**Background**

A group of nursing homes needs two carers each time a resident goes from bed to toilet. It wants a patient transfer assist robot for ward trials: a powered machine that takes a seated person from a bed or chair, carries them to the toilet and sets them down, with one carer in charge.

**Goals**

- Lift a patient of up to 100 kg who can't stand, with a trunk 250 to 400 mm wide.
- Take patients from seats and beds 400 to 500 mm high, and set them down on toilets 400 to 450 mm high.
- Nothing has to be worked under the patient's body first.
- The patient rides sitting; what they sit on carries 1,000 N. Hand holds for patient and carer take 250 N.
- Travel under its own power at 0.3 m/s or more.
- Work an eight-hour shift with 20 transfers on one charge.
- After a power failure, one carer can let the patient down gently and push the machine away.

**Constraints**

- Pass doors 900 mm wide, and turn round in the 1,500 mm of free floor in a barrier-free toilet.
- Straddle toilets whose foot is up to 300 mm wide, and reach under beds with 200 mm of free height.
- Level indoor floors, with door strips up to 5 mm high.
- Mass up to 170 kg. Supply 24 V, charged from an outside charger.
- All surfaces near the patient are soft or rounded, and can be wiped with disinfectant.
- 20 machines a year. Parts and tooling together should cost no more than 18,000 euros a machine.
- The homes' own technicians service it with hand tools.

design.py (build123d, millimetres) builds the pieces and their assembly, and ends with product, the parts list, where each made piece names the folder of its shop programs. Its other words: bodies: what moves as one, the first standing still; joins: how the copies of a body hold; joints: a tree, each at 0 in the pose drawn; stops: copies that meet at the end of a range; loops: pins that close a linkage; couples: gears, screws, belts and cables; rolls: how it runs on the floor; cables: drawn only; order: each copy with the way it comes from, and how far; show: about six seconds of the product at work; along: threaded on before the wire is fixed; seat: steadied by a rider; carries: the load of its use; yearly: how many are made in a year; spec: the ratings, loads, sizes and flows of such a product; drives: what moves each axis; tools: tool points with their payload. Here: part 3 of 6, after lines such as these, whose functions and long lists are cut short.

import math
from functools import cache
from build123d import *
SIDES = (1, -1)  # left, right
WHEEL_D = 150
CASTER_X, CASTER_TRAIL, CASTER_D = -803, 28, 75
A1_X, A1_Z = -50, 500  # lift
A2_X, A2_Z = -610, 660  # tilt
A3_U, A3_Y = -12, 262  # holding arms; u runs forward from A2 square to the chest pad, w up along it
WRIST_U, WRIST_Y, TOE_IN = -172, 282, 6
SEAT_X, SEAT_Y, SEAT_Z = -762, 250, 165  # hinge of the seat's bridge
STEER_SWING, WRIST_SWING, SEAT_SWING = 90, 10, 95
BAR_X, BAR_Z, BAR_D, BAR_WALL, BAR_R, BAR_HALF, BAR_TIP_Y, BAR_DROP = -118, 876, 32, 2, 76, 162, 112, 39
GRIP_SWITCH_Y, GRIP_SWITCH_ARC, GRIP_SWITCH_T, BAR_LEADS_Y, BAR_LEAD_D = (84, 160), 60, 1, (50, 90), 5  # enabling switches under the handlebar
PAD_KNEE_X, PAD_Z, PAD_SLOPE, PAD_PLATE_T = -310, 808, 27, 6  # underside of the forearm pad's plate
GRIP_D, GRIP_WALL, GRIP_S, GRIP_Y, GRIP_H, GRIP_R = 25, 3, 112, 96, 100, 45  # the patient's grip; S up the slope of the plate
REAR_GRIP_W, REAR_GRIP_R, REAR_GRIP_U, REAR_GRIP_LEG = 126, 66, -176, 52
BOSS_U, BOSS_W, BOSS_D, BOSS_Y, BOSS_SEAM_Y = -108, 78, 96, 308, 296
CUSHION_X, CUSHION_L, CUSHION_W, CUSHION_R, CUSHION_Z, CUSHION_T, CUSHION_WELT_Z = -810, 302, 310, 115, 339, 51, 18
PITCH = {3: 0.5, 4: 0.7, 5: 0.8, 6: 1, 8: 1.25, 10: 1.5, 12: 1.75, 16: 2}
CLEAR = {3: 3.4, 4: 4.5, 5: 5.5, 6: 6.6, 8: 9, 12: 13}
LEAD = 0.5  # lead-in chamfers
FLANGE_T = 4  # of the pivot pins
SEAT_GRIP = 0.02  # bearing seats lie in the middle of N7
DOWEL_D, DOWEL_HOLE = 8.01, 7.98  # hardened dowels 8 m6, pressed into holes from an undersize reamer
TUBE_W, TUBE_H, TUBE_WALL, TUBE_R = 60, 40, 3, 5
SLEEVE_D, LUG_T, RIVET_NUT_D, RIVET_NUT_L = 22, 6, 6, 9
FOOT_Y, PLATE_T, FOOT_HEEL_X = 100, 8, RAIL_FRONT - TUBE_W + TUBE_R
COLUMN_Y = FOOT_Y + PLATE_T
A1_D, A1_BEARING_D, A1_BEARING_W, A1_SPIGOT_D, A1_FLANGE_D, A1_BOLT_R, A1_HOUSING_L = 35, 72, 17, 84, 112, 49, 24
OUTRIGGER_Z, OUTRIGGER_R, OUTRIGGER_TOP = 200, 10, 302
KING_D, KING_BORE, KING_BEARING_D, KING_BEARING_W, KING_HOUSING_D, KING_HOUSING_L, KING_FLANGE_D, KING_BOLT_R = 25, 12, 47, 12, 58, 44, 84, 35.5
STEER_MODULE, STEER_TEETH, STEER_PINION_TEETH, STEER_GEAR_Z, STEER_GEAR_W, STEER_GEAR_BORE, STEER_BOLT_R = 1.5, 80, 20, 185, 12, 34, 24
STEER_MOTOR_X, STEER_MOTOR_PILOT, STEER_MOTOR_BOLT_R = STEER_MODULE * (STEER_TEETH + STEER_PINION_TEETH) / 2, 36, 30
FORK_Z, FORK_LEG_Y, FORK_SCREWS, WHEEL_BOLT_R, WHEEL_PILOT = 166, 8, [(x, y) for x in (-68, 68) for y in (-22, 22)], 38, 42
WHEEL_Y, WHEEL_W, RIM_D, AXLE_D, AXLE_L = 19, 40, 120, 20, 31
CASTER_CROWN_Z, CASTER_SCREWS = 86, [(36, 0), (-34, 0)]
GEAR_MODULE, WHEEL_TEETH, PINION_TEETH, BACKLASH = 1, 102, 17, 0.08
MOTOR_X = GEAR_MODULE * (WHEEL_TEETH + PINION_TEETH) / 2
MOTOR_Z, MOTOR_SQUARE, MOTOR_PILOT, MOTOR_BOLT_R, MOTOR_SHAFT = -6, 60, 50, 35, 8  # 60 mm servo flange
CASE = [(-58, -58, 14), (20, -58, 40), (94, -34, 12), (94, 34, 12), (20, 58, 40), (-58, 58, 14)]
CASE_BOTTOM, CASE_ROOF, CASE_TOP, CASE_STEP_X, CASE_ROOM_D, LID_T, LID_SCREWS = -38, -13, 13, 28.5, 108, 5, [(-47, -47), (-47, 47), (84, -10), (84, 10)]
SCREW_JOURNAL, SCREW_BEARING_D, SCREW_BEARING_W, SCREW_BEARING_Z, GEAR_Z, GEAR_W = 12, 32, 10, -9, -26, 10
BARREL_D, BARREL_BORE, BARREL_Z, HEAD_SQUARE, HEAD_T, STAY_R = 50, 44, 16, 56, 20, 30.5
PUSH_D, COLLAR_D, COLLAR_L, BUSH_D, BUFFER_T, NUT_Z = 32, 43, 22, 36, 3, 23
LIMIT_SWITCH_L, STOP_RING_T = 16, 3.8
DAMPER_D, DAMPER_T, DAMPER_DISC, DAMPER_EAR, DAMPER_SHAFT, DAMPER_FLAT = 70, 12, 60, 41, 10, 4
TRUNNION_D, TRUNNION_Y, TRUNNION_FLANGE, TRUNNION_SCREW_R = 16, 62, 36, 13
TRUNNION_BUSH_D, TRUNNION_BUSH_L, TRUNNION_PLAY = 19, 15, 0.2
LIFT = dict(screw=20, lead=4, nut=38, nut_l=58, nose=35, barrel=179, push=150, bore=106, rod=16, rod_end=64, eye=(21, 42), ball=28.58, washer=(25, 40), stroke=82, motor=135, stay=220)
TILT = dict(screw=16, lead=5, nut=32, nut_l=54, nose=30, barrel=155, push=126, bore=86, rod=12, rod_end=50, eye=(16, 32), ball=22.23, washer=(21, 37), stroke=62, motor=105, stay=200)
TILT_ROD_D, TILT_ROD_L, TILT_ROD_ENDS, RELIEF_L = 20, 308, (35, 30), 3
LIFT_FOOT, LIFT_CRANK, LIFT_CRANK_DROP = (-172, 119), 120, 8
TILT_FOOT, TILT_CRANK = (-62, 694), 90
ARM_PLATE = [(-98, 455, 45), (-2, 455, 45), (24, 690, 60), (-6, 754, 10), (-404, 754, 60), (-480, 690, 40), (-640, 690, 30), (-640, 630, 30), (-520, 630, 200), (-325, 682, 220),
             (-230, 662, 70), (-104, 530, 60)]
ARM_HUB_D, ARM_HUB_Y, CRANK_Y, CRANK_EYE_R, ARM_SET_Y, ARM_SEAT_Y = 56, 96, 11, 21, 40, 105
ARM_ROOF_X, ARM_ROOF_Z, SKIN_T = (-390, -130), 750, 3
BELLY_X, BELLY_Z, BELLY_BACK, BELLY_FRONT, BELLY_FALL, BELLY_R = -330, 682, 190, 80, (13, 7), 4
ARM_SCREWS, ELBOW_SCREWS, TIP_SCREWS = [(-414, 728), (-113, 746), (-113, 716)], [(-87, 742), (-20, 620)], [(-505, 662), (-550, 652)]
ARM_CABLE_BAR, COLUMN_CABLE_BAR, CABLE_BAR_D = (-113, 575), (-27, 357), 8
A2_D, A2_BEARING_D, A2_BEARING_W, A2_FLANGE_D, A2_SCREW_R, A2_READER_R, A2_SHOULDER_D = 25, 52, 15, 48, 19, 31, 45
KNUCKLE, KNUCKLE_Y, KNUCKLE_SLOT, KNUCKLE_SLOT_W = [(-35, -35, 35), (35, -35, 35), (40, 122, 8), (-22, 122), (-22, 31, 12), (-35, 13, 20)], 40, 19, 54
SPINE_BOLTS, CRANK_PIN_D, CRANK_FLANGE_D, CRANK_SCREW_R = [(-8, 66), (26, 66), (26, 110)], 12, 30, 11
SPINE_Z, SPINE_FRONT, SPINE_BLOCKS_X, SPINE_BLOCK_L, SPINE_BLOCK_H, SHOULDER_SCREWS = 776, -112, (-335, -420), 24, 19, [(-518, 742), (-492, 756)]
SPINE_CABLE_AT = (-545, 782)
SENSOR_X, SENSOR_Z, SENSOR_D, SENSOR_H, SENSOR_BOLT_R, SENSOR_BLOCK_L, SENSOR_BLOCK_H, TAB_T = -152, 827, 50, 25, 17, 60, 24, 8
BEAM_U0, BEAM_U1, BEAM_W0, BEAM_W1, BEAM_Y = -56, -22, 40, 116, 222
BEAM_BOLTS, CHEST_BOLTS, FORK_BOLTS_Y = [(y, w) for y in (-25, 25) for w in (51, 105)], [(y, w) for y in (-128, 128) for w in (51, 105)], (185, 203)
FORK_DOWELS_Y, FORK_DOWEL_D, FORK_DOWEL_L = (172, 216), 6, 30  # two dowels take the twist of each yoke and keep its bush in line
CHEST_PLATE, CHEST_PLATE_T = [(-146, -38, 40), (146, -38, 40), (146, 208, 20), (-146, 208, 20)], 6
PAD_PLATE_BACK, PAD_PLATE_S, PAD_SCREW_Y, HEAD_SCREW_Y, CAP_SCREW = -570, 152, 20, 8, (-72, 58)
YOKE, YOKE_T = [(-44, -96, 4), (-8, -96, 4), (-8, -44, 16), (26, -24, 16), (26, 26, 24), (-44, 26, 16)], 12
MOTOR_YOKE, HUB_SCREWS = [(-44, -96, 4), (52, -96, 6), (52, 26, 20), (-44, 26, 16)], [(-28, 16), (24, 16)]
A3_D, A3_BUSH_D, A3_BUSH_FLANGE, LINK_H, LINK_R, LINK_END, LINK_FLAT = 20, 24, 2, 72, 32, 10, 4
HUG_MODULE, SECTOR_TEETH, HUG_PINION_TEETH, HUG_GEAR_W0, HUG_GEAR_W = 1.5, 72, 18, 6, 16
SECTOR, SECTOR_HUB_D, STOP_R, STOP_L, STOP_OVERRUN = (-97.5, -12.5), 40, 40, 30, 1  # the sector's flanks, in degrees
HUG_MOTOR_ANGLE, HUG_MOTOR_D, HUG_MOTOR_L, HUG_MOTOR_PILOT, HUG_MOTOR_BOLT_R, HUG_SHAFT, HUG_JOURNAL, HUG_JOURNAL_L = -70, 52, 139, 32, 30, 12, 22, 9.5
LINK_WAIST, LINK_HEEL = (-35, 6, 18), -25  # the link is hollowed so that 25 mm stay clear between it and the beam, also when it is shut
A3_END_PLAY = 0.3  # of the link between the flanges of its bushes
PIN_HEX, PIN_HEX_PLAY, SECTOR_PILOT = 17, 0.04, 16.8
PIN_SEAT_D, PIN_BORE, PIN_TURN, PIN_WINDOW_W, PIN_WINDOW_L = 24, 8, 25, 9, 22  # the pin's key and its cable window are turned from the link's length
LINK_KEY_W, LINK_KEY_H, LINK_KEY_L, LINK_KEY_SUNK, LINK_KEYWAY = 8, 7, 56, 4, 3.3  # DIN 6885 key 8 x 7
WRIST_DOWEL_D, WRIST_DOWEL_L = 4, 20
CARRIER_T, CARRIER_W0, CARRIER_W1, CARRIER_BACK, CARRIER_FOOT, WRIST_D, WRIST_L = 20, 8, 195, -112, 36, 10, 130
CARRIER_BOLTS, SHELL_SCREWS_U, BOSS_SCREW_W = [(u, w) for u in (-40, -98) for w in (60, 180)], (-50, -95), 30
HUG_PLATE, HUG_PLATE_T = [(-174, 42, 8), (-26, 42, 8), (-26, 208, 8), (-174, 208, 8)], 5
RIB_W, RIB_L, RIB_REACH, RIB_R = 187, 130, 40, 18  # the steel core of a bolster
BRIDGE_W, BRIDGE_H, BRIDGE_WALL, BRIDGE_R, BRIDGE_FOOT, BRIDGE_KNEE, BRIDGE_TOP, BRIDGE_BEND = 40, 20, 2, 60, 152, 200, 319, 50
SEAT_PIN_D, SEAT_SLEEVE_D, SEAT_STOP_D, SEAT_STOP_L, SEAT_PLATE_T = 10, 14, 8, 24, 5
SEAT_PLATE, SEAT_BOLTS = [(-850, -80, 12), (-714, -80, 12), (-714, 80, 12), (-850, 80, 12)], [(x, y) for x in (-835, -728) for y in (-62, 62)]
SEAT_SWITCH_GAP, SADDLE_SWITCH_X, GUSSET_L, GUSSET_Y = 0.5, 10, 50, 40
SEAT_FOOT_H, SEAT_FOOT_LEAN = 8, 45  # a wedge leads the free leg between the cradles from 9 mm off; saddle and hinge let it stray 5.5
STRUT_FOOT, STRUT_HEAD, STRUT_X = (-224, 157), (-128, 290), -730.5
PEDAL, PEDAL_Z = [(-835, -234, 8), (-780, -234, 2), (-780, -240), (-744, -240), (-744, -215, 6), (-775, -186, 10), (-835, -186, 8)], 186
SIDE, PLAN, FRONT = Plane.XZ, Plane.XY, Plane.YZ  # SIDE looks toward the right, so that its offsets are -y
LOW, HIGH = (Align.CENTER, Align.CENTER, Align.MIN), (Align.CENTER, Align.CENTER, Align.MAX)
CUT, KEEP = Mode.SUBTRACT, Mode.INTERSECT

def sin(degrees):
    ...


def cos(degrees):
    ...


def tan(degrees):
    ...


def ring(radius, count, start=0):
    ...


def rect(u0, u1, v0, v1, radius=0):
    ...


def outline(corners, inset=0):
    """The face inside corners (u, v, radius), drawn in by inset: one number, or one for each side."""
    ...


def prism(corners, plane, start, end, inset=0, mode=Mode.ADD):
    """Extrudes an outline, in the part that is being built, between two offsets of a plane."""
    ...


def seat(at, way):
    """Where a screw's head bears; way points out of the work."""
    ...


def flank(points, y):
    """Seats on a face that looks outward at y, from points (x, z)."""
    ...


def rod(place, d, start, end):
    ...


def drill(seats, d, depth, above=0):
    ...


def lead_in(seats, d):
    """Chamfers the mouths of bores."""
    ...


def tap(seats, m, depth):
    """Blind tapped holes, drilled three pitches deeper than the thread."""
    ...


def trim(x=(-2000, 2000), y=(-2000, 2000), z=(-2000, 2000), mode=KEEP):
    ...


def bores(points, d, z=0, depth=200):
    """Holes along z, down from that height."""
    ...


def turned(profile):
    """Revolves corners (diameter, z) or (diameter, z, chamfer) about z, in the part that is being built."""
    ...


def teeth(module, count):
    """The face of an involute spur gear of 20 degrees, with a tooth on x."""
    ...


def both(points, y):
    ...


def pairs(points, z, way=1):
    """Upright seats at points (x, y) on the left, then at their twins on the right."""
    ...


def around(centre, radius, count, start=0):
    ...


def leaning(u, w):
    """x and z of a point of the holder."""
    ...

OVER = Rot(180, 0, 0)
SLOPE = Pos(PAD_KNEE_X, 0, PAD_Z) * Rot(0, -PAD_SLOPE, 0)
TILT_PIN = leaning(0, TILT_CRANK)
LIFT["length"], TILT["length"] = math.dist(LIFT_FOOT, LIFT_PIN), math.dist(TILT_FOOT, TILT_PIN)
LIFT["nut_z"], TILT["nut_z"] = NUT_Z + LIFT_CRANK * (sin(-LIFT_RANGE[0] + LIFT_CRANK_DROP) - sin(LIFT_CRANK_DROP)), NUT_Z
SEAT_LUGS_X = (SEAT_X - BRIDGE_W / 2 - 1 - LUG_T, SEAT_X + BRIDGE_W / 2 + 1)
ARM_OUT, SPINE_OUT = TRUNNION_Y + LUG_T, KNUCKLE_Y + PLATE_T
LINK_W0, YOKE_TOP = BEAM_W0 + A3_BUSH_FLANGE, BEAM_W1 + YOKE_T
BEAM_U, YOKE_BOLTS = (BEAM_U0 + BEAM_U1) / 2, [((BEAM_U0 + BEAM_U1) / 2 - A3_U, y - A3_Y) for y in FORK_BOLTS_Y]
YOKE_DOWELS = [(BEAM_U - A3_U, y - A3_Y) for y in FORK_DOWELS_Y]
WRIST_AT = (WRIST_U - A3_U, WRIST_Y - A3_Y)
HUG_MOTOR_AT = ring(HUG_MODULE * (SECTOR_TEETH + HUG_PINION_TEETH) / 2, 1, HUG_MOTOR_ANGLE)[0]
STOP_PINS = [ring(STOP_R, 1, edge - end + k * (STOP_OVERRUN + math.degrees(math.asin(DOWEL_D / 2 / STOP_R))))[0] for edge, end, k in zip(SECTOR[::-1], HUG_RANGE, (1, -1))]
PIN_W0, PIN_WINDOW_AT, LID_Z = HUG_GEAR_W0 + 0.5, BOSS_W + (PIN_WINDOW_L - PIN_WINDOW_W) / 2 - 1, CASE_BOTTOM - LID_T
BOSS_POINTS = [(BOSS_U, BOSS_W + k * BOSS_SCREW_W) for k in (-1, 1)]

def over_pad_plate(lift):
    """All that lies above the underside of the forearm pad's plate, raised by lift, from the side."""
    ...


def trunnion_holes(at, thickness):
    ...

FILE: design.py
def make_steering_gear():
    with BuildPart() as gear:
        extrude(teeth(STEER_MODULE, STEER_TEETH), amount=STEER_GEAR_W, dir=(0, 0, 1))
        bores([(0, 0)], STEER_GEAR_BORE, STEER_GEAR_W)
        with Locations(*(Pos(u, v, STEER_GEAR_W) for u, v in ring(STEER_BOLT_R, 4))):
            CounterBoreHole(CLEAR[6] / 2, 5.5, 6.5)
    return gear.part


def make_steering_pinion():
    with BuildPart() as pinion:
        extrude(teeth(STEER_MODULE, STEER_PINION_TEETH), amount=STEER_GEAR_W, dir=(0, 0, 1))
        Cylinder(11, STEER_GEAR_W + 9, align=LOW)
        bores([(0, 0)], 10, 30)
        prism(rect(0, 6.4, -1.5, 1.5), PLAN, 0, 30, mode=CUT)  # DIN 6885 key 3 x 3
        drill([seat((-11, 0, STEER_GEAR_W + 4.5), (-1, 0, 0))], 4, 8)
    return pinion.part


def make_fork_top():
    with BuildPart() as top:
        prism(rect(-78, 78, -36, 36, 12), PLAN, 0, PLATE_T)
        bores([(0, 0)], KING_BORE, PLATE_T)
        bores(ring(STEER_BOLT_R, 4), 6, PLATE_T)
        bores(FORK_SCREWS, 4, PLATE_T)
    return top.part


def make_fork_leg():
    axle, top = WHEEL_D / 2, FORK_Z - PLATE_T
    with BuildPart() as leg:
        prism([(-42, axle - 42, 14), (42, axle - 42, 14), (56, top), (-56, top)], PLAN, 0, PLATE_T)
        bores([(0, axle)], WHEEL_PILOT + 0.2, PLATE_T)
        with Locations(*(Pos(u, v) * OVER for u, v in around((0, axle), WHEEL_BOLT_R, 4, 45))):
            CounterSinkHole(CLEAR[8] / 2, 9, counter_sink_angle=90)
    return leg.part


def make_wheel_hub():
    with BuildPart() as hub:
        turned([(AXLE_D, 0, LEAD), (RIM_D, 0, 1), (RIM_D, WHEEL_W, 1), (RIM_D - 12, WHEEL_W, LEAD), (RIM_D - 12, AXLE_L), (AXLE_D, AXLE_L)])
        bores(ring(36, 6), 25, AXLE_L)
        prism(rect(0, AXLE_D / 2 + 2.8, -3, 3), PLAN, 0, WHEEL_W, mode=CUT)  # DIN 6885 key 6 x 6
    return hub.part


# Screw cylinders: lift and tilt share the gear stage

def make_gear_case():
    with BuildPart() as case:
        prism(CASE, PLAN, CASE_BOTTOM, CASE_TOP)
        trim(x=(CASE_STEP_X, 200), z=(MOTOR_Z, 50), mode=CUT)
        with BuildSketch(PLAN.offset(CASE_BOTTOM)):
            Circle(CASE_ROOM_D / 2)
            with Locations((MOTOR_X, 0)):
                Circle(14)
        extrude(amount=CASE_ROOF - CASE_BOTTOM, mode=CUT)
        bores([(0, 0)], SCREW_BEARING_D, CASE_TOP, CASE_TOP - SCREW_BEARING_Z)
        lead_in([Pos(0, 0, CASE_TOP)], SCREW_BEARING_D)
        bores([(0, 0)], 26, CASE_TOP)
        bores([(MOTOR_X, 0)], MOTOR_PILOT, MOTOR_Z, 3)
        lead_in([Pos(MOTOR_X, 0, MOTOR_Z)], MOTOR_PILOT)
        bores([(MOTOR_X, 0)], 22, MOTOR_Z)
        motor_bolts = around((MOTOR_X, 0), MOTOR_BOLT_R, 4, 45)
        tap([Pos(u, v, MOTOR_Z) for u, v in motor_bolts], 5, 9)
        tap([Pos(u, v, CASE_TOP) for u, v in ring(STAY_R, 4, 45)], 5, 12)
        tap([seat((u, v, CASE_BOTTOM), (0, 0, -1)) for u, v in LID_SCREWS], 4, 9)
        drill(both([(0, 0)], CASE[-1][1]), TRUNNION_BUSH_D, TRUNNION_BUSH_L + 3)
    return case.part


def make_trunnion_bush():
    """Its flange locates the cylinder between the lugs."""
    flange = TRUNNION_Y - CASE[-1][1] - TRUNNION_PLAY
    with BuildPart() as bush:
        turned([(TRUNNION_D + 0.08, -TRUNNION_BUSH_L), (TRUNNION_BUSH_D + 0.04, -TRUNNION_BUSH_L, LEAD), (TRUNNION_BUSH_D + 0.04, 0), (2 * CASE_TOP, 0), (2 * CASE_TOP, flange, LEAD),
                (TRUNNION_D + 0.08, flange, LEAD)])
    return bush.part


def make_gear_lid():
    with BuildPart() as lid:
        prism(CASE, PLAN, 0, LID_T)
        bores(LID_SCREWS, CLEAR[4], LID_T)
        bores([(0, 0)], DAMPER_SHAFT + 2, LID_T)
        bores(ring(DAMPER_EAR, 2), 4, LID_T)
    return lid.part


def make_screw_gear():
    with BuildPart() as gear:
        extrude(teeth(GEAR_MODULE, WHEEL_TEETH), amount=GEAR_W, dir=(0, 0, 1))
        turned([(0, 0), (20, 0), (20, GEAR_W), (18, GEAR_W + 1), (18, SCREW_BEARING_Z - GEAR_Z), (0, SCREW_BEARING_Z - GEAR_Z)])
        bores([(0, 0)], SCREW_JOURNAL, 30)
        prism(rect(0, SCREW_JOURNAL / 2 + 1.4, -1.5, 1.5), PLAN, 0, 30, mode=CUT)  # key 3 x 3
        bores(ring(31, 4, 45), 24, GEAR_W)
    return gear.part


def make_motor_pinion():
    with BuildPart() as pinion:
        extrude(teeth(GEAR_MODULE, PINION_TEETH), amount=GEAR_W + 2, dir=(0, 0, 1))
        Cylinder(7, 8, align=HIGH)
        bores([(0, 0)], MOTOR_SHAFT, 30)
        prism(rect(0, MOTOR_SHAFT / 2 + 1, -1, 1), PLAN, -30, 30, mode=CUT)  # DIN 6885 key 2 x 2
        drill([seat((-7, 0, -4), (-1, 0, 0))], 3, 5)
    return pinion.part


def make_bearing_ring():
    """Its flange stays clear of the case, so that the tie rods clamp the bearings' outer rings."""
    foot = SCREW_BEARING_Z + 2 * SCREW_BEARING_W
    with BuildPart() as part:
        turned([(26, foot), (SCREW_BEARING_D - 0.1, foot, 0.3), (SCREW_BEARING_D - 0.1, CASE_TOP + 0.2), (BARREL_D, CASE_TOP + 0.2), (BARREL_D, BARREL_Z), (BARREL_BORE - 0.3, BARREL_Z),
                (BARREL_BORE - 0.3, BARREL_Z + 3, LEAD), (26, BARREL_Z + 3)])
    return part.part


def switch_heights(size):
    """Where a limit switch sees the edge of the push tube's collar at each end of the range, just before the stop."""
    return NUT_Z + size["nut_l"], NUT_Z + size["nut_l"] + size["stroke"] + COLLAR_L


def barrel(size):
    with BuildPart() as tube:
        turned([(BARREL_BORE, 0), (BARREL_D, 0), (BARREL_D, size["barrel"]), (BARREL_BORE, size["barrel"])])
        drill([seat((0, BARREL_D / 2, z - BARREL_Z), (0, 1, 0)) for z in switch_heights(size)], 5, 6)
    return tube.part


def make_lift_barrel():
    return barrel(LIFT)


def make_tilt_barrel():
    return barrel(TILT)


def make_cylinder_head():
    with BuildPart() as head:
        prism(rect(-HEAD_SQUARE / 2, HEAD_SQUARE / 2, -HEAD_SQUARE / 2, HEAD_SQUARE / 2, 6), PLAN, 0, HEAD_T)
        Cylinder(BARREL_BORE / 2 - 0.15, 3, align=HIGH)
        bores([(0, 0)], BUSH_D, HEAD_T)
        lead_in([Pos(0, 0, -3) * OVER], BUSH_D)
        bores(ring(STAY_R, 4, 45), CLEAR[5], HEAD_T)
    return head.part


def make_guide_bush():
    with BuildPart() as bush:
        turned([(PUSH_D + 0.15, -6, LEAD), (COLLAR_D, -6), (COLLAR_D, -3), (BUSH_D + 0.08, -3), (BUSH_D + 0.08, HEAD_T, LEAD), (PUSH_D + 0.15, HEAD_T)])
    return bush.part


def make_buffer():
    with BuildPart() as buffer:
        Cylinder(COLLAR_D / 2 - 0.5, BUFFER_T, align=LOW)
        bores([(0, 0)], PUSH_D + 1, BUFFER_T)
    return buffer.part


def make_lift_buffer():
    """Polyurethane of 90 Shore A. It covers the bearing ring's face: the ball nut lands on it with the patient's weight."""
    with BuildPart() as buffer:
        Cylinder(COLLAR_D / 2 - 0.5, BUFFER_T, align=LOW)
        bores([(0, 0)], LIFT["screw"] + 6, BUFFER_T)
    return buffer.part


def make_stop_ring():
    """The tilt nut meets it 0.2 past the end of its range, while the head is still clear of the arm."""
    with BuildPart() as part:
        turned([(TILT["screw"] + 6, 0), (BARREL_BORE - 0.6, 0), (BARREL_BORE - 0.6, STOP_RING_T), (TILT["screw"] + 6, STOP_RING_T)])
    return part.part


def push_tube(size):
    length, nose = size["push"], size["nose"]
    with BuildPart() as tube:
        turned([(nose, 0), (COLLAR_D, 0, LEAD), (COLLAR_D, COLLAR_L, LEAD), (PUSH_D, COLLAR_L), (PUSH_D, length, 1), (size["rod"], length), (size["rod"], length - 26),
                (size["rod"] - PITCH[size["rod"]], length - 26),
                (size["rod"] - PITCH[size["rod"]], size["bore"]), (size["screw"] + 2, size["bore"]), (size["screw"] + 2, 18), (nose - 1.5, 18), (nose - 1.5, 15), (nose, 15)])
    return tube.part


def make_lift_push_tube():
    return push_tube(LIFT)


def make_tilt_push_tube():
    return push_tube(TILT)


def make_tilt_rod():
    """Fully out, the strut is 581 long and buckles at over 40 kN: five times the drive's peak."""
    m, (near, far) = TILT["rod"], TILT_ROD_ENDS
    neck, shoulder = m - 2.6, TILT_ROD_L - far
    with BuildPart() as part:
        turned([(0, 0), (m, 0, 1), (m, near - RELIEF_L), (neck, near - RELIEF_L), (neck, near), (TILT_ROD_D, near, LEAD), (TILT_ROD_D, shoulder, LEAD), (neck, shoulder),
                (neck, shoulder + RELIEF_L), (m, shoulder + RELIEF_L), (m, TILT_ROD_L, 1), (0, TILT_ROD_L)])
    return part.part


def flanged_pin(d, length, flange_d, screw_r):
    """A pivot pin that two screws through its flange hold, along -z from the flange's seat."""
    with BuildPart() as pin:
        turned([(0, -length), (d, -length, 1), (d, 0), (flange_d, 0), (flange_d, FLANGE_T, LEAD), (0, FLANGE_T)])
        bores(ring(screw_r, 2), CLEAR[4], FLANGE_T, FLANGE_T)
    return pin.part


def make_trunnion():
    return flanged_pin(TRUNNION_D - 0.02, ARM_OUT - CASE[-1][1] + 14, TRUNNION_FLANGE, TRUNNION_SCREW_R)


def make_tilt_pin():
    return flanged_pin(CRANK_PIN_D - 0.02, SPINE_OUT + KNUCKLE_Y, CRANK_FLANGE_D, CRANK_SCREW_R)


def make_tilt_axle():
    return flanged_pin(A2_D - 0.01, 2 * ARM_OUT + 1, A2_FLANGE_D, A2_SCREW_R)


def make_seat_pin():
    return flanged_pin(SEAT_PIN_D - 0.04, SEAT_LUGS_X[1] + LUG_T - SEAT_LUGS_X[0], CRANK_FLANGE_D, CRANK_SCREW_R)


# Arm: a welded steel box on a hub

def make_arm_plate():
    with BuildPart() as plate:
        prism(ARM_PLATE, PLAN, 0, LUG_T)
        bores([(A1_X, A1_Z)], ARM_HUB_D + 0.2, LUG_T)
        bores([(-75, 600)], 70, LUG_T)
        bores([(A2_X, A2_Z)], A2_D, LUG_T)
        bores(around((A2_X, A2_Z), A2_SCREW_R, 2, 90) + ARM_SCREWS + ELBOW_SCREWS + TIP_SCREWS, 4, LUG_T)
        bores([(A2_X + A2_READER_R, A2_Z + k * 7) for k in (-1, 1)], CLEAR[3], LUG_T)
        trunnion_holes(TILT_FOOT, LUG_T)
    return plate.part


def make_arm_cable_bar():
    """The harness is tied to it over the lift axis."""
    with BuildPart() as bar:
        Cylinder(CABLE_BAR_D / 2, 2 * TRUNNION_Y)
    return bar.part


def make_arm_roof():
    with BuildPart() as roof:
        prism(rect(*ARM_ROOF_X, -TRUNNION_Y, TRUNNION_Y), PLAN, 0, SKIN_T)
    return roof.part


def make_arm_belly():
    back, front = BELLY_FALL
    ends = [(-BELLY_BACK * cos(back), -BELLY_BACK * sin(back)), (BELLY_FRONT * cos(front), -BELLY_FRONT * sin(front))]
    drop = SKIN_T / cos((back + front) / 2)
    with BuildPart() as belly:
        prism([(ends[0][0] + SKIN_T * sin(back), ends[0][1] - SKIN_T * cos(back)), (drop * sin((back - front) / 2), -drop * cos((back - front) / 2), BELLY_R),
               (ends[1][0] - SKIN_T * sin(front), ends[1][1] - SKIN_T * cos(front)),
               ends[1], (0, 0, BELLY_R + SKIN_T), ends[0]], SIDE, -TRUNNION_Y, TRUNNION_Y)
    return belly.part


def make_arm_hub():
    with BuildPart() as hub:
        turned([(A1_D + 0.03, -ARM_SEAT_Y), (A1_D + 1.5, -COLUMN_Y), (44, -COLUMN_Y), (44, -ARM_HUB_Y), (ARM_HUB_D, -ARM_HUB_Y, 1), (ARM_HUB_D, ARM_HUB_Y, 1), (44, ARM_HUB_Y),
                (44, COLUMN_Y), (A1_D + 1.5, COLUMN_Y), (A1_D + 0.03, ARM_SEAT_Y)])
        drill([seat((0, -ARM_HUB_D / 2, k * ARM_SET_Y), (0, -1, 0)) for k in (-1, 1)], 8, 14)
    return hub.part


def make_crank():
    with BuildPart() as crank:
        prism([(-LIFT_CRANK - CRANK_EYE_R, -CRANK_EYE_R + 2, CRANK_EYE_R - 2), (42, -48, 42), (42, 48, 42), (-LIFT_CRANK - CRANK_EYE_R, CRANK_EYE_R - 2, CRANK_EYE_R - 2)], PLAN, 0, PLATE_T)
        bores([(0, 0)], ARM_HUB_D + 0.2, PLATE_T)
        bores([(-LIFT_CRANK, 0)], TRUNNION_D, PLATE_T)
        bores(around((-LIFT_CRANK, 0), TRUNNION_SCREW_R, 2), 4, PLATE_T)
    return crank.part


# Holder frame, in aluminium

def make_knuckle():
    with BuildPart() as knuckle:
        prism(KNUCKLE, SIDE, -KNUCKLE_Y, KNUCKLE_Y)
        prism(rect(-KNUCKLE_SLOT / 2, KNUCKLE_SLOT / 2, KNUCKLE_SLOT_W, 200, 9), FRONT, -50, 50, mode=CUT)
        drill(flank([(0, 0)], KNUCKLE_Y), A2_SHOULDER_D, 2 * KNUCKLE_Y)
        drill(both([(0, 0)], KNUCKLE_Y), A2_BEARING_D - SEAT_GRIP, A2_BEARING_W)
        lead_in(both([(0, 0)], KNUCKLE_Y), A2_BEARING_D - SEAT_GRIP)
        drill(flank([(0, TILT_CRANK)], KNUCKLE_Y), CRANK_PIN_D, 2 * KNUCKLE_Y)
        tap(both(SPINE_BOLTS, KNUCKLE_Y), 6, 14)
        tap([seat((BEAM_U1, y, w), (-1, 0, 0)) for y, w in BEAM_BOLTS], 6, 14)
    return knuckle.part


def make_axle_spacer():
    """Faced to suit the welded arm, and bonded to its bearing's inner ring on a mandrel; its chamfer leads the holder into the arm."""
    length = TRUNNION_Y - KNUCKLE_Y - 0.1
    with BuildPart() as spacer:
        turned([(A2_D + 0.2, 0, LEAD), (32, 0, 0.3), (32, length, 1.5), (A2_D + 0.2, length, LEAD)])
    return spacer.part


def spine_screws():
    return [(x, PAD_Z - SPINE_BLOCK_H / 2) for x in SPINE_BLOCKS_X] + [(SENSOR_X + k * 18, SENSOR_Z - SENSOR_BLOCK_H / 2) for k in (-1, 1)]

def make_spine():
    crest = (PAD_KNEE_X + 135 * cos(PAD_SLOPE), PAD_Z + 135 * sin(PAD_SLOPE))
    with BuildPart() as spine:
        prism([(*leaning(BEAM_U1 + 2, 52), 4), (*leaning(39, 52), 6), (-445, SPINE_Z, 40), (SPINE_FRONT, SPINE_Z, 6), (SPINE_FRONT, SENSOR_Z, 6), (-184, SENSOR_Z, 10), (*crest, 2),
               (PAD_KNEE_X, PAD_Z, 2 * PAD_PLATE_T), (-578, PAD_Z, 4)], PLAN, 0, PLATE_T)
        bores([leaning(u, w) for u, w in SPINE_BOLTS] + spine_screws(), CLEAR[6], PLATE_T)
        bores([TILT_PIN], CRANK_PIN_D + 0.2, PLATE_T)
        bores(around(TILT_PIN, CRANK_SCREW_R, 2) + SHOULDER_SCREWS, 4, PLATE_T)
        bores([SPINE_CABLE_AT, (-250, 805)], 22, PLATE_T)
    return spine.part


def make_spine_block():
    with BuildPart() as block:
        Box(SPINE_BLOCK_L, 2 * KNUCKLE_Y, SPINE_BLOCK_H, align=HIGH)
        tap(both([(0, -SPINE_BLOCK_H / 2)], KNUCKLE_Y), 6, 10)
        bores([(0, side * PAD_SCREW_Y) for side in SIDES], CLEAR[5])
        tap(pairs([(0, HEAD_SCREW_Y)], -SPINE_BLOCK_H, -1), 4, 9)
    return block.part


def make_sensor_block():
    with BuildPart() as block:
        Box(SENSOR_BLOCK_L, 2 * KNUCKLE_Y, SENSOR_BLOCK_H, align=HIGH)
        tap(both([(k * 18, -SENSOR_BLOCK_H / 2) for k in (-1, 1)], KNUCKLE_Y), 6, 10)
        bores(ring(SENSOR_BOLT_R, 4, 45), CLEAR[5])
        tap(pairs([(0, 28)], -SENSOR_BLOCK_H, -1), 4, 9)
    return block.part


def make_beam():
    with BuildPart() as beam:
        prism(rect(-BEAM_Y, BEAM_Y, BEAM_W0, BEAM_W1), FRONT, BEAM_U0, BEAM_U1)
        for side in SIDES:
            prism(rect(*sorted((side * 46, side * 112)), BEAM_W0 + 14, BEAM_W1 - 14, 10), FRONT, BEAM_U0, BEAM_U1, mode=CUT)
        with Locations(*(seat((BEAM_U0, y, w), (-1, 0, 0)) for y, w in BEAM_BOLTS)):
            CounterBoreHole(CLEAR[6] / 2, 5.5, 6.5)
        drill([seat((BEAM_U1, y, w), (1, 0, 0)) for y, w in CHEST_BOLTS], CLEAR[6], BEAM_U1 - BEAM_U0)
        for w, way in ((BEAM_W0, -1), (BEAM_W1, 1)):
            tap(pairs([(BEAM_U, y) for y in FORK_BOLTS_Y], w, way), 8, 20)
            drill(pairs([(BEAM_U, y) for y in FORK_DOWELS_Y], w, way), FORK_DOWEL_D - 0.02, FORK_DOWEL_L - YOKE_T + 2)
    return beam.part


def make_chest_plate():
    with BuildPart() as plate:
        prism(CHEST_PLATE, PLAN, 0, CHEST_PLATE_T)
        bores(CHEST_BOLTS, 6, CHEST_PLATE_T)
    return plate.part


def make_forearm_plate():
    tip = (PAD_KNEE_X + PAD_PLATE_S * cos(PAD_SLOPE), PAD_Z + PAD_PLATE_S * sin(PAD_SLOPE))
    knee = over_pad_plate(PAD_PLATE_T)[1]
    with BuildPart() as plate:
        prism([(PAD_PLATE_BACK, PAD_Z), (PAD_KNEE_X, PAD_Z, 2 * PAD_PLATE_T), tip, (tip[0] - PAD_PLATE_T * sin(PAD_SLOPE), tip[1] + PAD_PLATE_T * cos(PAD_SLOPE)), knee,
               (PAD_PLATE_BACK, knee[1])], SIDE, -115, 115)
        drill([s for x in SPINE_BLOCKS_X for s in pairs([(x, PAD_SCREW_Y)], PAD_Z + PAD_PLATE_T)], 5, PAD_PLATE_T)
        with Locations(*(SLOPE * s for s in pairs([(GRIP_S, GRIP_Y)], 0, -1))):
            CounterSinkHole(CLEAR[5] / 2, 5.6, PAD_PLATE_T, 90)
    return plate.part


def swept_tube(path, d, wall):
    """Sweeps a round tube along a path, in the part that is being built."""
    end = Plane(origin=path @ 0, z_dir=path % 0)
    sweep(Face(Wire.make_circle(d / 2, end), [Wire.make_circle(d / 2 - wall, end)] if wall else []), path)


def make_handlebar():
    with BuildPart() as bar:
        with BuildLine(mode=Mode.PRIVATE) as path:
            Line((-2 * BAR_R, -BAR_TIP_Y), (-2 * BAR_R, -BAR_HALF))
            ThreePointArc((-2 * BAR_R, -BAR_HALF), (-BAR_R, -BAR_HALF - BAR_R), (0, -BAR_HALF))
            Line((0, -BAR_HALF), (0, BAR_HALF))
            ThreePointArc((0, BAR_HALF), (-BAR_R, BAR_HALF + BAR_R), (-2 * BAR_R, BAR_HALF))
            Line((-2 * BAR_R, BAR_HALF), (-2 * BAR_R, BAR_TIP_Y))
        swept_tube(path.wire(), BAR_D, BAR_WALL)
        drill([Rot(0, BAR_DROP, 0) * Pos(0, side * y, 0) for side in SIDES for y in BAR_LEADS_Y], BAR_LEAD_D, BAR_D)  # for the grip switches' leads
    return bar.part


def make_bar_tab():
    with BuildPart() as tab:
        prism(rect(-23, BAR_X - SENSOR_X + 10, -28, 28, 5), PLAN, 0, TAB_T)
        bores(ring(SENSOR_BOLT_R, 4, 45), CLEAR[5], TAB_T)
    return tab.part


def make_patient_grip():
    with BuildPart() as grip:
        with BuildLine(mode=Mode.PRIVATE) as path:
            FilletPolyline((0, -GRIP_Y, PAD_PLATE_T), (0, -GRIP_Y, GRIP_H), (0, GRIP_Y, GRIP_H), (0, GRIP_Y, PAD_PLATE_T), radius=GRIP_R)
        swept_tube(path.wire(), GRIP_D, 0)
        tap(pairs([(0, GRIP_Y)], PAD_PLATE_T, -1), 5, 15)
    return grip.part


# Holding arms. The flat pieces serve both sides, turned over.

def make_yoke_plate():
    with BuildPart() as yoke:
        prism(YOKE, PLAN, 0, YOKE_T)
        bores([(0, 0)], A3_BUSH_D, YOKE_T)
        bores(YOKE_BOLTS, CLEAR[8], YOKE_T)
        bores(YOKE_DOWELS, FORK_DOWEL_D + 0.05, YOKE_T)
    return yoke.part


def make_motor_yoke():
    with BuildPart() as yoke:
        prism(MOTOR_YOKE, PLAN, 0, YOKE_T)
        bores([(0, 0)], A3_BUSH_D, YOKE_T)
        bores([HUG_MOTOR_AT], HUG_MOTOR_PILOT, YOKE_T)
        bores(YOKE_BOLTS, CLEAR[8], YOKE_T)
        bores(YOKE_DOWELS, FORK_DOWEL_D + 0.05, YOKE_T)
        bores(STOP_PINS, DOWEL_HOLE, YOKE_T)
        bores(around(HUG_MOTOR_AT, HUG_MOTOR_BOLT_R, 4, 45) + HUB_SCREWS, 4, YOKE_T)
    return yoke.part


def make_pivot_bush():
    flange = A3_BUSH_FLANGE - A3_END_PLAY / 2
    with BuildPart() as bush:
        turned([(A3_D + 0.08, -flange, 0.3), (32, -flange), (32, 0), (A3_BUSH_D + 0.04, 0), (A3_BUSH_D + 0.04, YOKE_T, LEAD), (A3_D + 0.08, YOKE_T)])
    return bush.part


def make_pinion_bush():
    """It takes the tooth force off the gear motor's own bearing."""
    with BuildPart() as bush:
        turned([(HUG_JOURNAL + 0.08, 0, LEAD), (HUG_MOTOR_PILOT + 0.04, 0), (HUG_MOTOR_PILOT + 0.04, HUG_JOURNAL_L, LEAD), (HUG_JOURNAL + 0.08, HUG_JOURNAL_L)])
    return bush.part


def pivot_pin_blank():
    journal, low, high = A3_D - 0.02, LINK_W0, LINK_W0 + LINK_H
    with BuildPart() as blank:
        turned([(0, PIN_W0), (journal, PIN_W0, 1), (journal, low), (PIN_SEAT_D - 0.02, low, LEAD), (PIN_SEAT_D - 0.02, high, LEAD), (journal, high), (journal, YOKE_TOP, 1),
                (PIN_BORE, YOKE_TOP), (PIN_BORE, BOSS_W), (0, BOSS_W)])
        tap([Pos(0, 0, PIN_W0) * OVER], 6, 12)
    return blank.part


def pin_slot(w, length, width):
    """A slot along the pivot pin, seen from its key's side."""
    with BuildSketch(mode=Mode.PRIVATE) as slot:
        with Locations((0, w)):
            SlotOverall(length, width, rotation=90)
    return slot.face()


def make_pivot_pin():
    """Its shoulders lie between the bushes' flanges. A key drives the link and a hexagon takes the sector: 130 N m press on them with 75 and 180 N/mm2.
    The leads of keypad and stop button come down its bore, so that the joint only twists them."""
    with BuildPart() as pin:
        add(pivot_pin_blank())
        with BuildSketch(PLAN.offset(HUG_GEAR_W0)):
            Circle(A3_D)
            RegularPolygon((PIN_HEX - PIN_HEX_PLAY) / 2, 6, major_radius=False, mode=CUT)
        extrude(amount=HUG_GEAR_W, mode=CUT)
        extrude(FRONT.offset(PIN_SEAT_D / 2 - LINK_KEY_SUNK) * pin_slot(BOSS_W, LINK_KEY_L, LINK_KEY_W), amount=LINK_KEY_H, dir=(1, 0, 0), mode=CUT)
        extrude(FRONT * pin_slot(PIN_WINDOW_AT, PIN_WINDOW_L, PIN_WINDOW_W), amount=PIN_SEAT_D, dir=(-1, 0, 0), mode=CUT)
    return pin.part


def make_link():
    def corner(v):
        """A corner of the end, whose two sloping faces stop the wrist."""
        u, middle = LINK_END - (abs(v) - LINK_FLAT) * tan(WRIST_SWING), TOE_IN + WRIST_SWING
        return WRIST_AT[0] - u * cos(middle) - v * sin(middle), WRIST_AT[1] - u * sin(middle) + v * cos(middle)

    with BuildPart() as link:
        prism([(LINK_R, -LINK_R, LINK_R), (LINK_R, LINK_R, LINK_R), (WRIST_AT[0] + 14, LINK_R, 30), *map(corner, (LINK_END, LINK_FLAT, -LINK_FLAT, -LINK_END)), LINK_WAIST,
               (LINK_HEEL, -LINK_R, LINK_R)], PLAN, 0, LINK_H)
        bores([(0, 0)], PIN_SEAT_D, LINK_H)
        lead_in([Pos(0, 0, LINK_H), OVER], PIN_SEAT_D)
        prism(rect(0, PIN_SEAT_D / 2 + LINK_KEYWAY, -LINK_KEY_W / 2, LINK_KEY_W / 2), PLAN.rotated((0, 0, -PIN_TURN)), 0, LINK_H, mode=CUT)
        drill([seat((0, 0, LINK_H / 2), (cos(PIN_TURN), -sin(PIN_TURN), 0))], PIN_BORE, 3 * LINK_R)  # cable way, from the pin's window to the link cover
        bores([WRIST_AT], WRIST_D, LINK_H)
        drill(flank([(WRIST_AT[0], LINK_H / 2)], LINK_R), WRIST_DOWEL_D - 0.02, LINK_R)
        tap(flank([(u - A3_U, w - LINK_W0) for u, w in BOSS_POINTS], LINK_R), 4, 9)
    return link.part


def sector_blank():
    with BuildPart() as blank:
        add(Solid.make_cylinder(HUG_MODULE * (SECTOR_TEETH + 2) / 2, HUG_GEAR_W, PLAN.rotated((0, 0, SECTOR[0])), SECTOR[1] - SECTOR[0]))
        Cylinder(SECTOR_HUB_D / 2, HUG_GEAR_W, align=LOW)
        bores([(0, 0)], SECTOR_PILOT, HUG_GEAR_W)  # the broach's pilot
    return blank.part


def make_sector():
    """It sits on the pivot pin's hexagon, against its shoulder. Its flanks meet the stop pins before its teeth run out."""
    with BuildPart() as sector:
        add(sector_blank())
        extrude(teeth(HUG_MODULE, SECTOR_TEETH), amount=HUG_GEAR_W, dir=(0, 0, 1), mode=KEEP)
        prism(ring(PIN_HEX / 2 / cos(30), 6, -PIN_TURN), PLAN, 0, HUG_GEAR_W, mode=CUT)
    return sector.part


def make_holding_pinion():
    length = BEAM_W0 - YOKE_T + HUG_JOURNAL_L - HUG_GEAR_W0
    with BuildPart() as pinion:
        extrude(teeth(HUG_MODULE, HUG_PINION_TEETH), amount=HUG_GEAR_W, dir=(0, 0, 1))
        turned([(0, 0), (HUG_JOURNAL, 0), (HUG_JOURNAL, length, LEAD), (0, length)])
        bores([(0, 0)], HUG_SHAFT, length)
        prism(rect(0, HUG_SHAFT / 2 + 1.8, -2, 2), PLAN, 0, length, mode=CUT)  # DIN 6885 key 4 x 4
    return pinion.part


def make_carrier():
    throat = -LINK_END * cos(WRIST_SWING) - LINK_FLAT * sin(WRIST_SWING)  # the link's end lies against it at both ends of the swing
    low, high = LINK_W0 - 0.3, LINK_W0 + LINK_H + 0.3
    with BuildPart() as carrier:
        prism([(-13, CARRIER_W0, 2), (11, CARRIER_W0, 2), (11, low, 1), (throat, low), (throat, high), (11, high, 1), (11, CARRIER_W1, 2), (CARRIER_BACK, CARRIER_W1, 8),
               (CARRIER_BACK, CARRIER_FOOT, 8), (-30, CARRIER_FOOT, 6), (-13, 22, 4)], PLAN, 0, CARRIER_T)
        prism(rect(-88, -48, 78, 162, 12), PLAN, 0, CARRIER_T, mode=CUT)
        drill([seat((0, CARRIER_W0, CARRIER_T / 2), (0, -1, 0))], WRIST_D + 0.1, WRIST_L + 4)
        bores(CARRIER_BOLTS, CLEAR[5], CARRIER_T)
        tap([seat((u, CARRIER_FOOT, CARRIER_T / 2), (0, -1, 0)) for u in SHELL_SCREWS_U], 4, 9)
    return carrier.part


def make_wrist_pin():
    with BuildPart() as pin:
        turned([(0, CARRIER_W0), (WRIST_D, CARRIER_W0, LEAD), (WRIST_D, CARRIER_W0 + WRIST_L, LEAD), (0, CARRIER_W0 + WRIST_L)])
        drill(flank([(0, BOSS_W)], WRIST_D), WRIST_DOWEL_D + 0.05, 2 * WRIST_D)  # a dowel through link and pin keeps it in
    return pin.part


def make_holding_plate():
    with BuildPart() as plate:
        prism(HUG_PLATE, PLAN, 0, HUG_PLATE_T)
        bores(CARRIER_BOLTS, 5, HUG_PLATE_T)
    return plate.part


def make_bolster_rib():
    """It stands out from the holding plate, and carries the patient's upper arm through the foam."""
    with BuildPart() as rib:
        prism([(-RIB_L / 2, 0), (RIB_L / 2, 0), (RIB_L / 2, RIB_REACH, RIB_R), (-RIB_L / 2, RIB_REACH, RIB_R)], PLAN, 0, HUG_PLATE_T)
    return rib.part


def make_rear_grip():
    with BuildPart() as grip:
        with BuildLine(mode=Mode.PRIVATE) as path:
            Line((REAR_GRIP_LEG, -REAR_GRIP_R), (0, -REAR_GRIP_R))
            ThreePointArc((0, -REAR_GRIP_R), (-REAR_GRIP_R, 0), (0, REAR_GRIP_R))
            Line((0, REAR_GRIP_R), (REAR_GRIP_LEG, REAR_GRIP_R))
        swept_tube(path.wire(), GRIP_D, GRIP_WALL)
    return grip.part


# Seat

def bridge_runs():
    """The straights of the bridge: leg, slope and top."""
    slope = (BRIDGE_TOP - BRIDGE_KNEE - BRIDGE_R) / cos(BRIDGE_BEND)
    return BRIDGE_KNEE - BRIDGE_FOOT, slope, 2 * (SEAT_Y - BRIDGE_R - slope * sin(BRIDGE_BEND))


def make_seat_bridge():
    knee = (SEAT_Y, BRIDGE_KNEE + BRIDGE_R * tan(BRIDGE_BEND / 2))
    shoulder = (bridge_runs()[2] / 2 + BRIDGE_R * tan(45 - BRIDGE_BEND / 2), BRIDGE_TOP)
    left = [(SEAT_Y, BRIDGE_FOOT), knee, shoulder]
    with BuildPart() as bridge:
        with BuildLine(mode=Mode.PRIVATE) as path:
            FilletPolyline(*((0, y, z) for y, z in left), *((0, -y, z) for y, z in left[::-1]), radius=BRIDGE_R)
        with BuildSketch(Plane((0, SEAT_Y, BRIDGE_FOOT))):
            RectangleRounded(BRIDGE_W, BRIDGE_H, 3)
            RectangleRounded(BRIDGE_W - 2 * BRIDGE_WALL, BRIDGE_H - 2 * BRIDGE_WALL, 1, mode=CUT)
        sweep(path=path.wire())
        for side, d in zip(SIDES, (SEAT_PIN_D, SEAT_SLEEVE_D)):
            drill([seat((BRIDGE_W, side * SEAT_Y, SEAT_Z), (1, 0, 0))], d + 0.2, 2 * BRIDGE_W)
    return bridge.part


def make_hinge_sleeve():
    half = BRIDGE_W / 2 + 0.5
    with BuildPart() as sleeve:
        turned([(SEAT_PIN_D + 0.1, -half), (SEAT_SLEEVE_D, -half, LEAD), (SEAT_SLEEVE_D, half, LEAD), (SEAT_PIN_D + 0.1, half)])
    return sleeve.part


def make_rest_pin():
    length = SEAT_LUGS_X[1] + LUG_T - SEAT_LUGS_X[0] + 4
    with BuildPart() as pin:
        turned([(0, -length / 2), (SEAT_PIN_D, -length / 2, 1), (SEAT_PIN_D, length / 2, 1), (0, length / 2)])
    return pin.part


def make_seat_foot():
    half, run = BRIDGE_W / 2, SEAT_FOOT_H * tan(SEAT_FOOT_LEAN)
    with BuildPart() as foot:
        prism([(run - half, -SEAT_FOOT_H), (half - run, -SEAT_FOOT_H), (half, 0), (-half, 0)], SIDE, -BRIDGE_H / 2, BRIDGE_H / 2)
    return foot.part


def make_strut_tab():
    y, z = STRUT_HEAD
    with BuildPart() as tab:
        prism([(y - 11, z - 11, 10), (y + 11, z - 11, 10), (y + 24, BRIDGE_TOP + 3, 3), (y - 10, BRIDGE_TOP + 3, 3)], PLAN, 0, LUG_T)
        bores([STRUT_HEAD], 6, LUG_T)
    return tab.part


def make_pedal():
    with BuildPart() as pedal:
        prism(PEDAL, PLAN, 0, PLATE_T)
    return pedal.part


def make_seat_plate():
    with BuildPart() as plate:
        prism(SEAT_PLATE, PLAN, 0, SEAT_PLATE_T)
        bores(SEAT_BOLTS, CLEAR[5], SEAT_PLATE_T)
    return plate.part


def make_seat_gusset():
    back, top = SEAT_X - BRIDGE_W / 2, BRIDGE_TOP + BRIDGE_H / 2
    with BuildPart() as gusset:
        prism([(back, top - BRIDGE_H + 2), (back, top), (back - GUSSET_L, top), (back - GUSSET_L, top - 4), (back - 14, top - 7, 12)], PLAN, 0, SEAT_PLATE_T)
    return gusset.part


def make_seat_pan():
    with BuildPart() as pan:
        prism(rect(CUSHION_X - CUSHION_L / 2, CUSHION_X + CUSHION_L / 2, -CUSHION_W / 2, CUSHION_W / 2, CUSHION_R), PLAN, 0, SEAT_PLATE_T, 12)
        bores(SEAT_BOLTS, 5, SEAT_PLATE_T)
    return pan.part


# Bought parts, to their catalogue sizes. The key that comes with a motor is drawn as part of its shaft

def hex_socket(m, top):
    extrude(PLAN.offset(top) * outline(ring(0.45 * m, 6)), amount=0.45 * m, dir=(0, 0, -1), mode=CUT)


@cache
def cap_screw(m, length):
    head = {3: 5.5, 4: 7, 5: 8.5, 6: 10, 8: 13}[m]
    with BuildPart() as screw:
        turned([(0, -length), (m, -length, 0.1 * m), (m, 0), (head, 0), (head, m, 0.1 * m), (0, m)])
        hex_socket(m, m)
    return screw.part


@cache
def button_screw(m, length):
    head, height = {4: 7.6, 5: 9.5, 6: 10.5, 8: 14}[m], 0.55 * m
    with BuildPart() as screw:
        turned([(0, -length), (m, -length, 0.1 * m), (m, 0), (head, 0), (head, 0.3), (0.85 * head, 0.55 * height), (0.5 * head, height), (0, height)])
        hex_socket(0.75 * m, height)
    return screw.part


@cache
def sunk_screw(m, length):
    with BuildPart() as screw:
        turned([(0, -length), (m, -length, 0.1 * m), (m, -0.62 * m), (2.24 * m, 0), (0, 0)])
        hex_socket(0.7 * m, 0)
    return screw.part


@cache
def tapping_screw(d, length):
    with BuildPart() as screw:
        turned([(0, -length), (0.2 * d, -length), (d, 0.8 * d - length), (d, 0), (1.89 * d, 0), (1.89 * d, 0.83 * d, 0.3 * d), (0, 0.83 * d)])
    return screw.part


@cache
def shoulder_screw(d, length):
    """ISO 7379, with the shoulder's end on z = 0."""
    m, threaded, head, height = {8: (6, 11, 13, 5.5)}[d]
    with BuildPart() as screw:
        turned([(0, -threaded), (m, -threaded, 0.1 * m), (m, 0), (d - 0.02, 0), (d - 0.02, length), (head, length), (head, length + height, 0.5), (0, length + height)])
        hex_socket(m - 1, length + height)
    return screw.part


@cache
def stud(d, length):
    """A set screw or a threaded rod."""
    with BuildPart() as part:
        turned([(0, -length), (d, -length, 0.1 * d), (d, 0), (0, 0)])
    return part.part


@cache
def collar(bore, d, height):
    """A dowel, washer, standoff, round nut or bearing ring. A bearing's balls, cage and seals are left out"""
    with BuildPart() as part:
        turned([(bore, 0), (d, 0), (d, height), (bore, height)])
    return part.part


def dowel(length, d=DOWEL_D):
    with BuildPart() as part:
        turned([(0, 0), (d, 0, LEAD), (d, length, LEAD), (0, length)])
    return part.part


def make_kingpin_nut():
    with BuildPart() as part:
        turned([(KING_D, 0), (32, 0), (38, 2), (38, 7), (KING_D, 7)])
        with PolarLocations(19, 4):
            Box(4, 5, 20, mode=CUT)
    return part.part


@cache
def nut(m, flats, height):
    with BuildPart() as part:
        prism(ring(flats / 2 / cos(30), 6), PLAN, 0, height)
        bores([(0, 0)], m, height)
    return part.part


@cache
def lock_nut(m):
    flats, body, height = {6: (10, 5.2, 7), 8: (13, 6.8, 9.2)}[m]
    with BuildPart() as part:
        add(nut(m, flats, body))
        turned([(m, body), (0.94 * flats, body), (0.8 * flats + 0.1, height), (m, height)])
    return part.part


def bearing_rings(bore, d, width):
    race = bore + 0.32 * (d - bore)
    return collar(bore, race, width), collar(race + 0.4, d, width)


def make_rivet_nut():  # as set; its rim and the bulge under the wall are left out
    with BuildPart() as part:
        turned([(4, -RIVET_NUT_L), (RIVET_NUT_D, -RIVET_NUT_L, LEAD), (RIVET_NUT_D, 0), (4.6, 0), (4.6, -TUBE_WALL), (4, -TUBE_WALL)])
    return part.part


def make_caster_stem():  # M12 stem
    with BuildPart() as stem:
        turned([(0, CASTER_CROWN_Z - 8), (18, CASTER_CROWN_Z - 8), (18, CASTER_CROWN_Z - 6.1), (12, CASTER_CROWN_Z - 6.1), (12, CASTER_CROWN_Z + 0.05), (44, CASTER_CROWN_Z + 0.05),
                (44, 94, 2), (24, 94), (24, 100), (12, 100), (12, 125, 1), (0, 125)])
        hex_socket(8, 125)  # a key reaches it down the sleeve
    return stem.part


def make_caster_fork():
    with BuildPart() as fork:
        prism([(-CASTER_TRAIL - 10, 27, 8), (-CASTER_TRAIL + 10, 27, 8), (22, CASTER_CROWN_Z - 6), (44, CASTER_CROWN_Z - 6), (44, CASTER_CROWN_Z), (-42, CASTER_CROWN_Z)], SIDE, -18, 18)
        trim(y=(-15, 15), z=(0, CASTER_CROWN_Z - 6), mode=CUT)
        add(rod(flank([(-CASTER_TRAIL, CASTER_D / 2)], 18)[0], 8, -36, 0))
        bores([(0, 0)], 12.1, CASTER_CROWN_Z, 6)
        bores(CASTER_SCREWS, 4, CASTER_CROWN_Z, 6)
    return fork.part


def make_caster_wheel():
    with BuildPart() as wheel:
        turned([(8.1, -14.9), (18, -14.9), (18, -12), (CASTER_D, -12, 4), (CASTER_D, 12, 4), (18, 12), (18, 14.9), (8.1, 14.9)])
    return wheel.part


def make_wheel_drive():
    """Right-angle gearbox, with the motor on one side and brake and encoder on the other."""
    with BuildPart() as drive:
        prism(rect(-42, 42, -42, 42, 10), PLAN, -46, FORK_LEG_Y)
        add(rod(Pos(0, 0, FORK_LEG_Y), WHEEL_PILOT, 0, 4))
        add([rod(seat((0, -12, -19), (1, 0, 0)), d, start, end) for d, start, end in ((52, 0, 98), (46, -90, 0))])
        bores([(0, 0)], 25.1, 20, 35)
        bores(ring(WHEEL_BOLT_R, 4, 45), 8, FORK_LEG_Y, 14)
    return drive.part


def make_wheel_shaft():
    end = WHEEL_Y + AXLE_L - 0.5
    with BuildPart() as shaft:
        turned([(0, -14.9), (25, -14.9), (25, WHEEL_Y), (AXLE_D, WHEEL_Y), (AXLE_D, end, LEAD), (8, end), (8, end - 19), (0, end - 19)])
        prism(rect(7, AXLE_D / 2 + 2.5, -3, 3), PLAN, WHEEL_Y + 2, end - 3)
    return shaft.part


def make_tyre():
    with BuildPart() as tyre:
        turned([(RIM_D + 0.1, 0), (WHEEL_D, 0, 4), (WHEEL_D, WHEEL_W, 4), (RIM_D + 0.1, WHEEL_W)])
    return tyre.part


def make_steering_motor():
    with BuildPart() as motor:
        turned([(10.1, -1.5), (STEER_MOTOR_PILOT - 0.05, -1.5), (STEER_MOTOR_PILOT - 0.05, 0), (42, 0), (42, 55), (40, 55), (40, 108), (34, 108), (34, 124, 2), (0, 124),
                (0, 20), (10.1, 20)])
        prism(rect(-26, 26, -26, 26, 4), PLAN, 0, 6)
        bores([(0, 0)], 10.1, 20)
        bores(ring(STEER_MOTOR_BOLT_R, 4, 45), CLEAR[4], 6)
    return motor.part


def make_steering_shaft():
    end = STEER_GEAR_Z - OUTRIGGER_Z - PLATE_T
    with BuildPart() as shaft:
        turned([(0, end), (10, end, LEAD), (10, 19.9), (0, 19.9)])
        prism(rect(3, 6.2, -1.5, 1.5), PLAN, end + 2, -4)
    return shaft.part


def make_holding_motor():
    """Gearbox, motor, brake and driver, with a socket at its side and the brake's release button on top."""
    d, top = HUG_MOTOR_D, HUG_MOTOR_L
    with BuildPart() as motor:
        turned([(15.1, -2), (HUG_MOTOR_PILOT - 0.05, -2, LEAD), (HUG_MOTOR_PILOT - 0.05, 0), (d - 2, 0), (d - 2, 58), (d - 6, 58), (d - 6, top - 27), (d - 2, top - 27), (d - 2, top, 2),
                (12, top), (12, top + 4, 1), (0, top + 4), (0, 20), (15.1, 20)])
        prism(rect(-d / 2, d / 2, -d / 2, d / 2, 4), PLAN, 0, 6)
        prism(rect(-8, 8, -28, -20, 2), PLAN, 58, 86)
        bores([(0, 0)], 15.1, 20)
        bores(ring(HUG_MOTOR_BOLT_R, 4, 45), CLEAR[4], 6)
    return motor.part


def make_holding_shaft():
    shoulder, end = HUG_JOURNAL_L - YOKE_T, HUG_GEAR_W0 + 0.5 - BEAM_W0
    with BuildPart() as shaft:
        turned([(0, end + 13), (5, end + 13), (5, end), (HUG_SHAFT, end, LEAD), (HUG_SHAFT, shoulder), (15, shoulder), (15, 19.9), (0, 19.9)])
        prism(rect(3.5, HUG_SHAFT / 2 + 1.5, -2, 2), PLAN, end + 2, shoulder - 2)
    return shaft.part
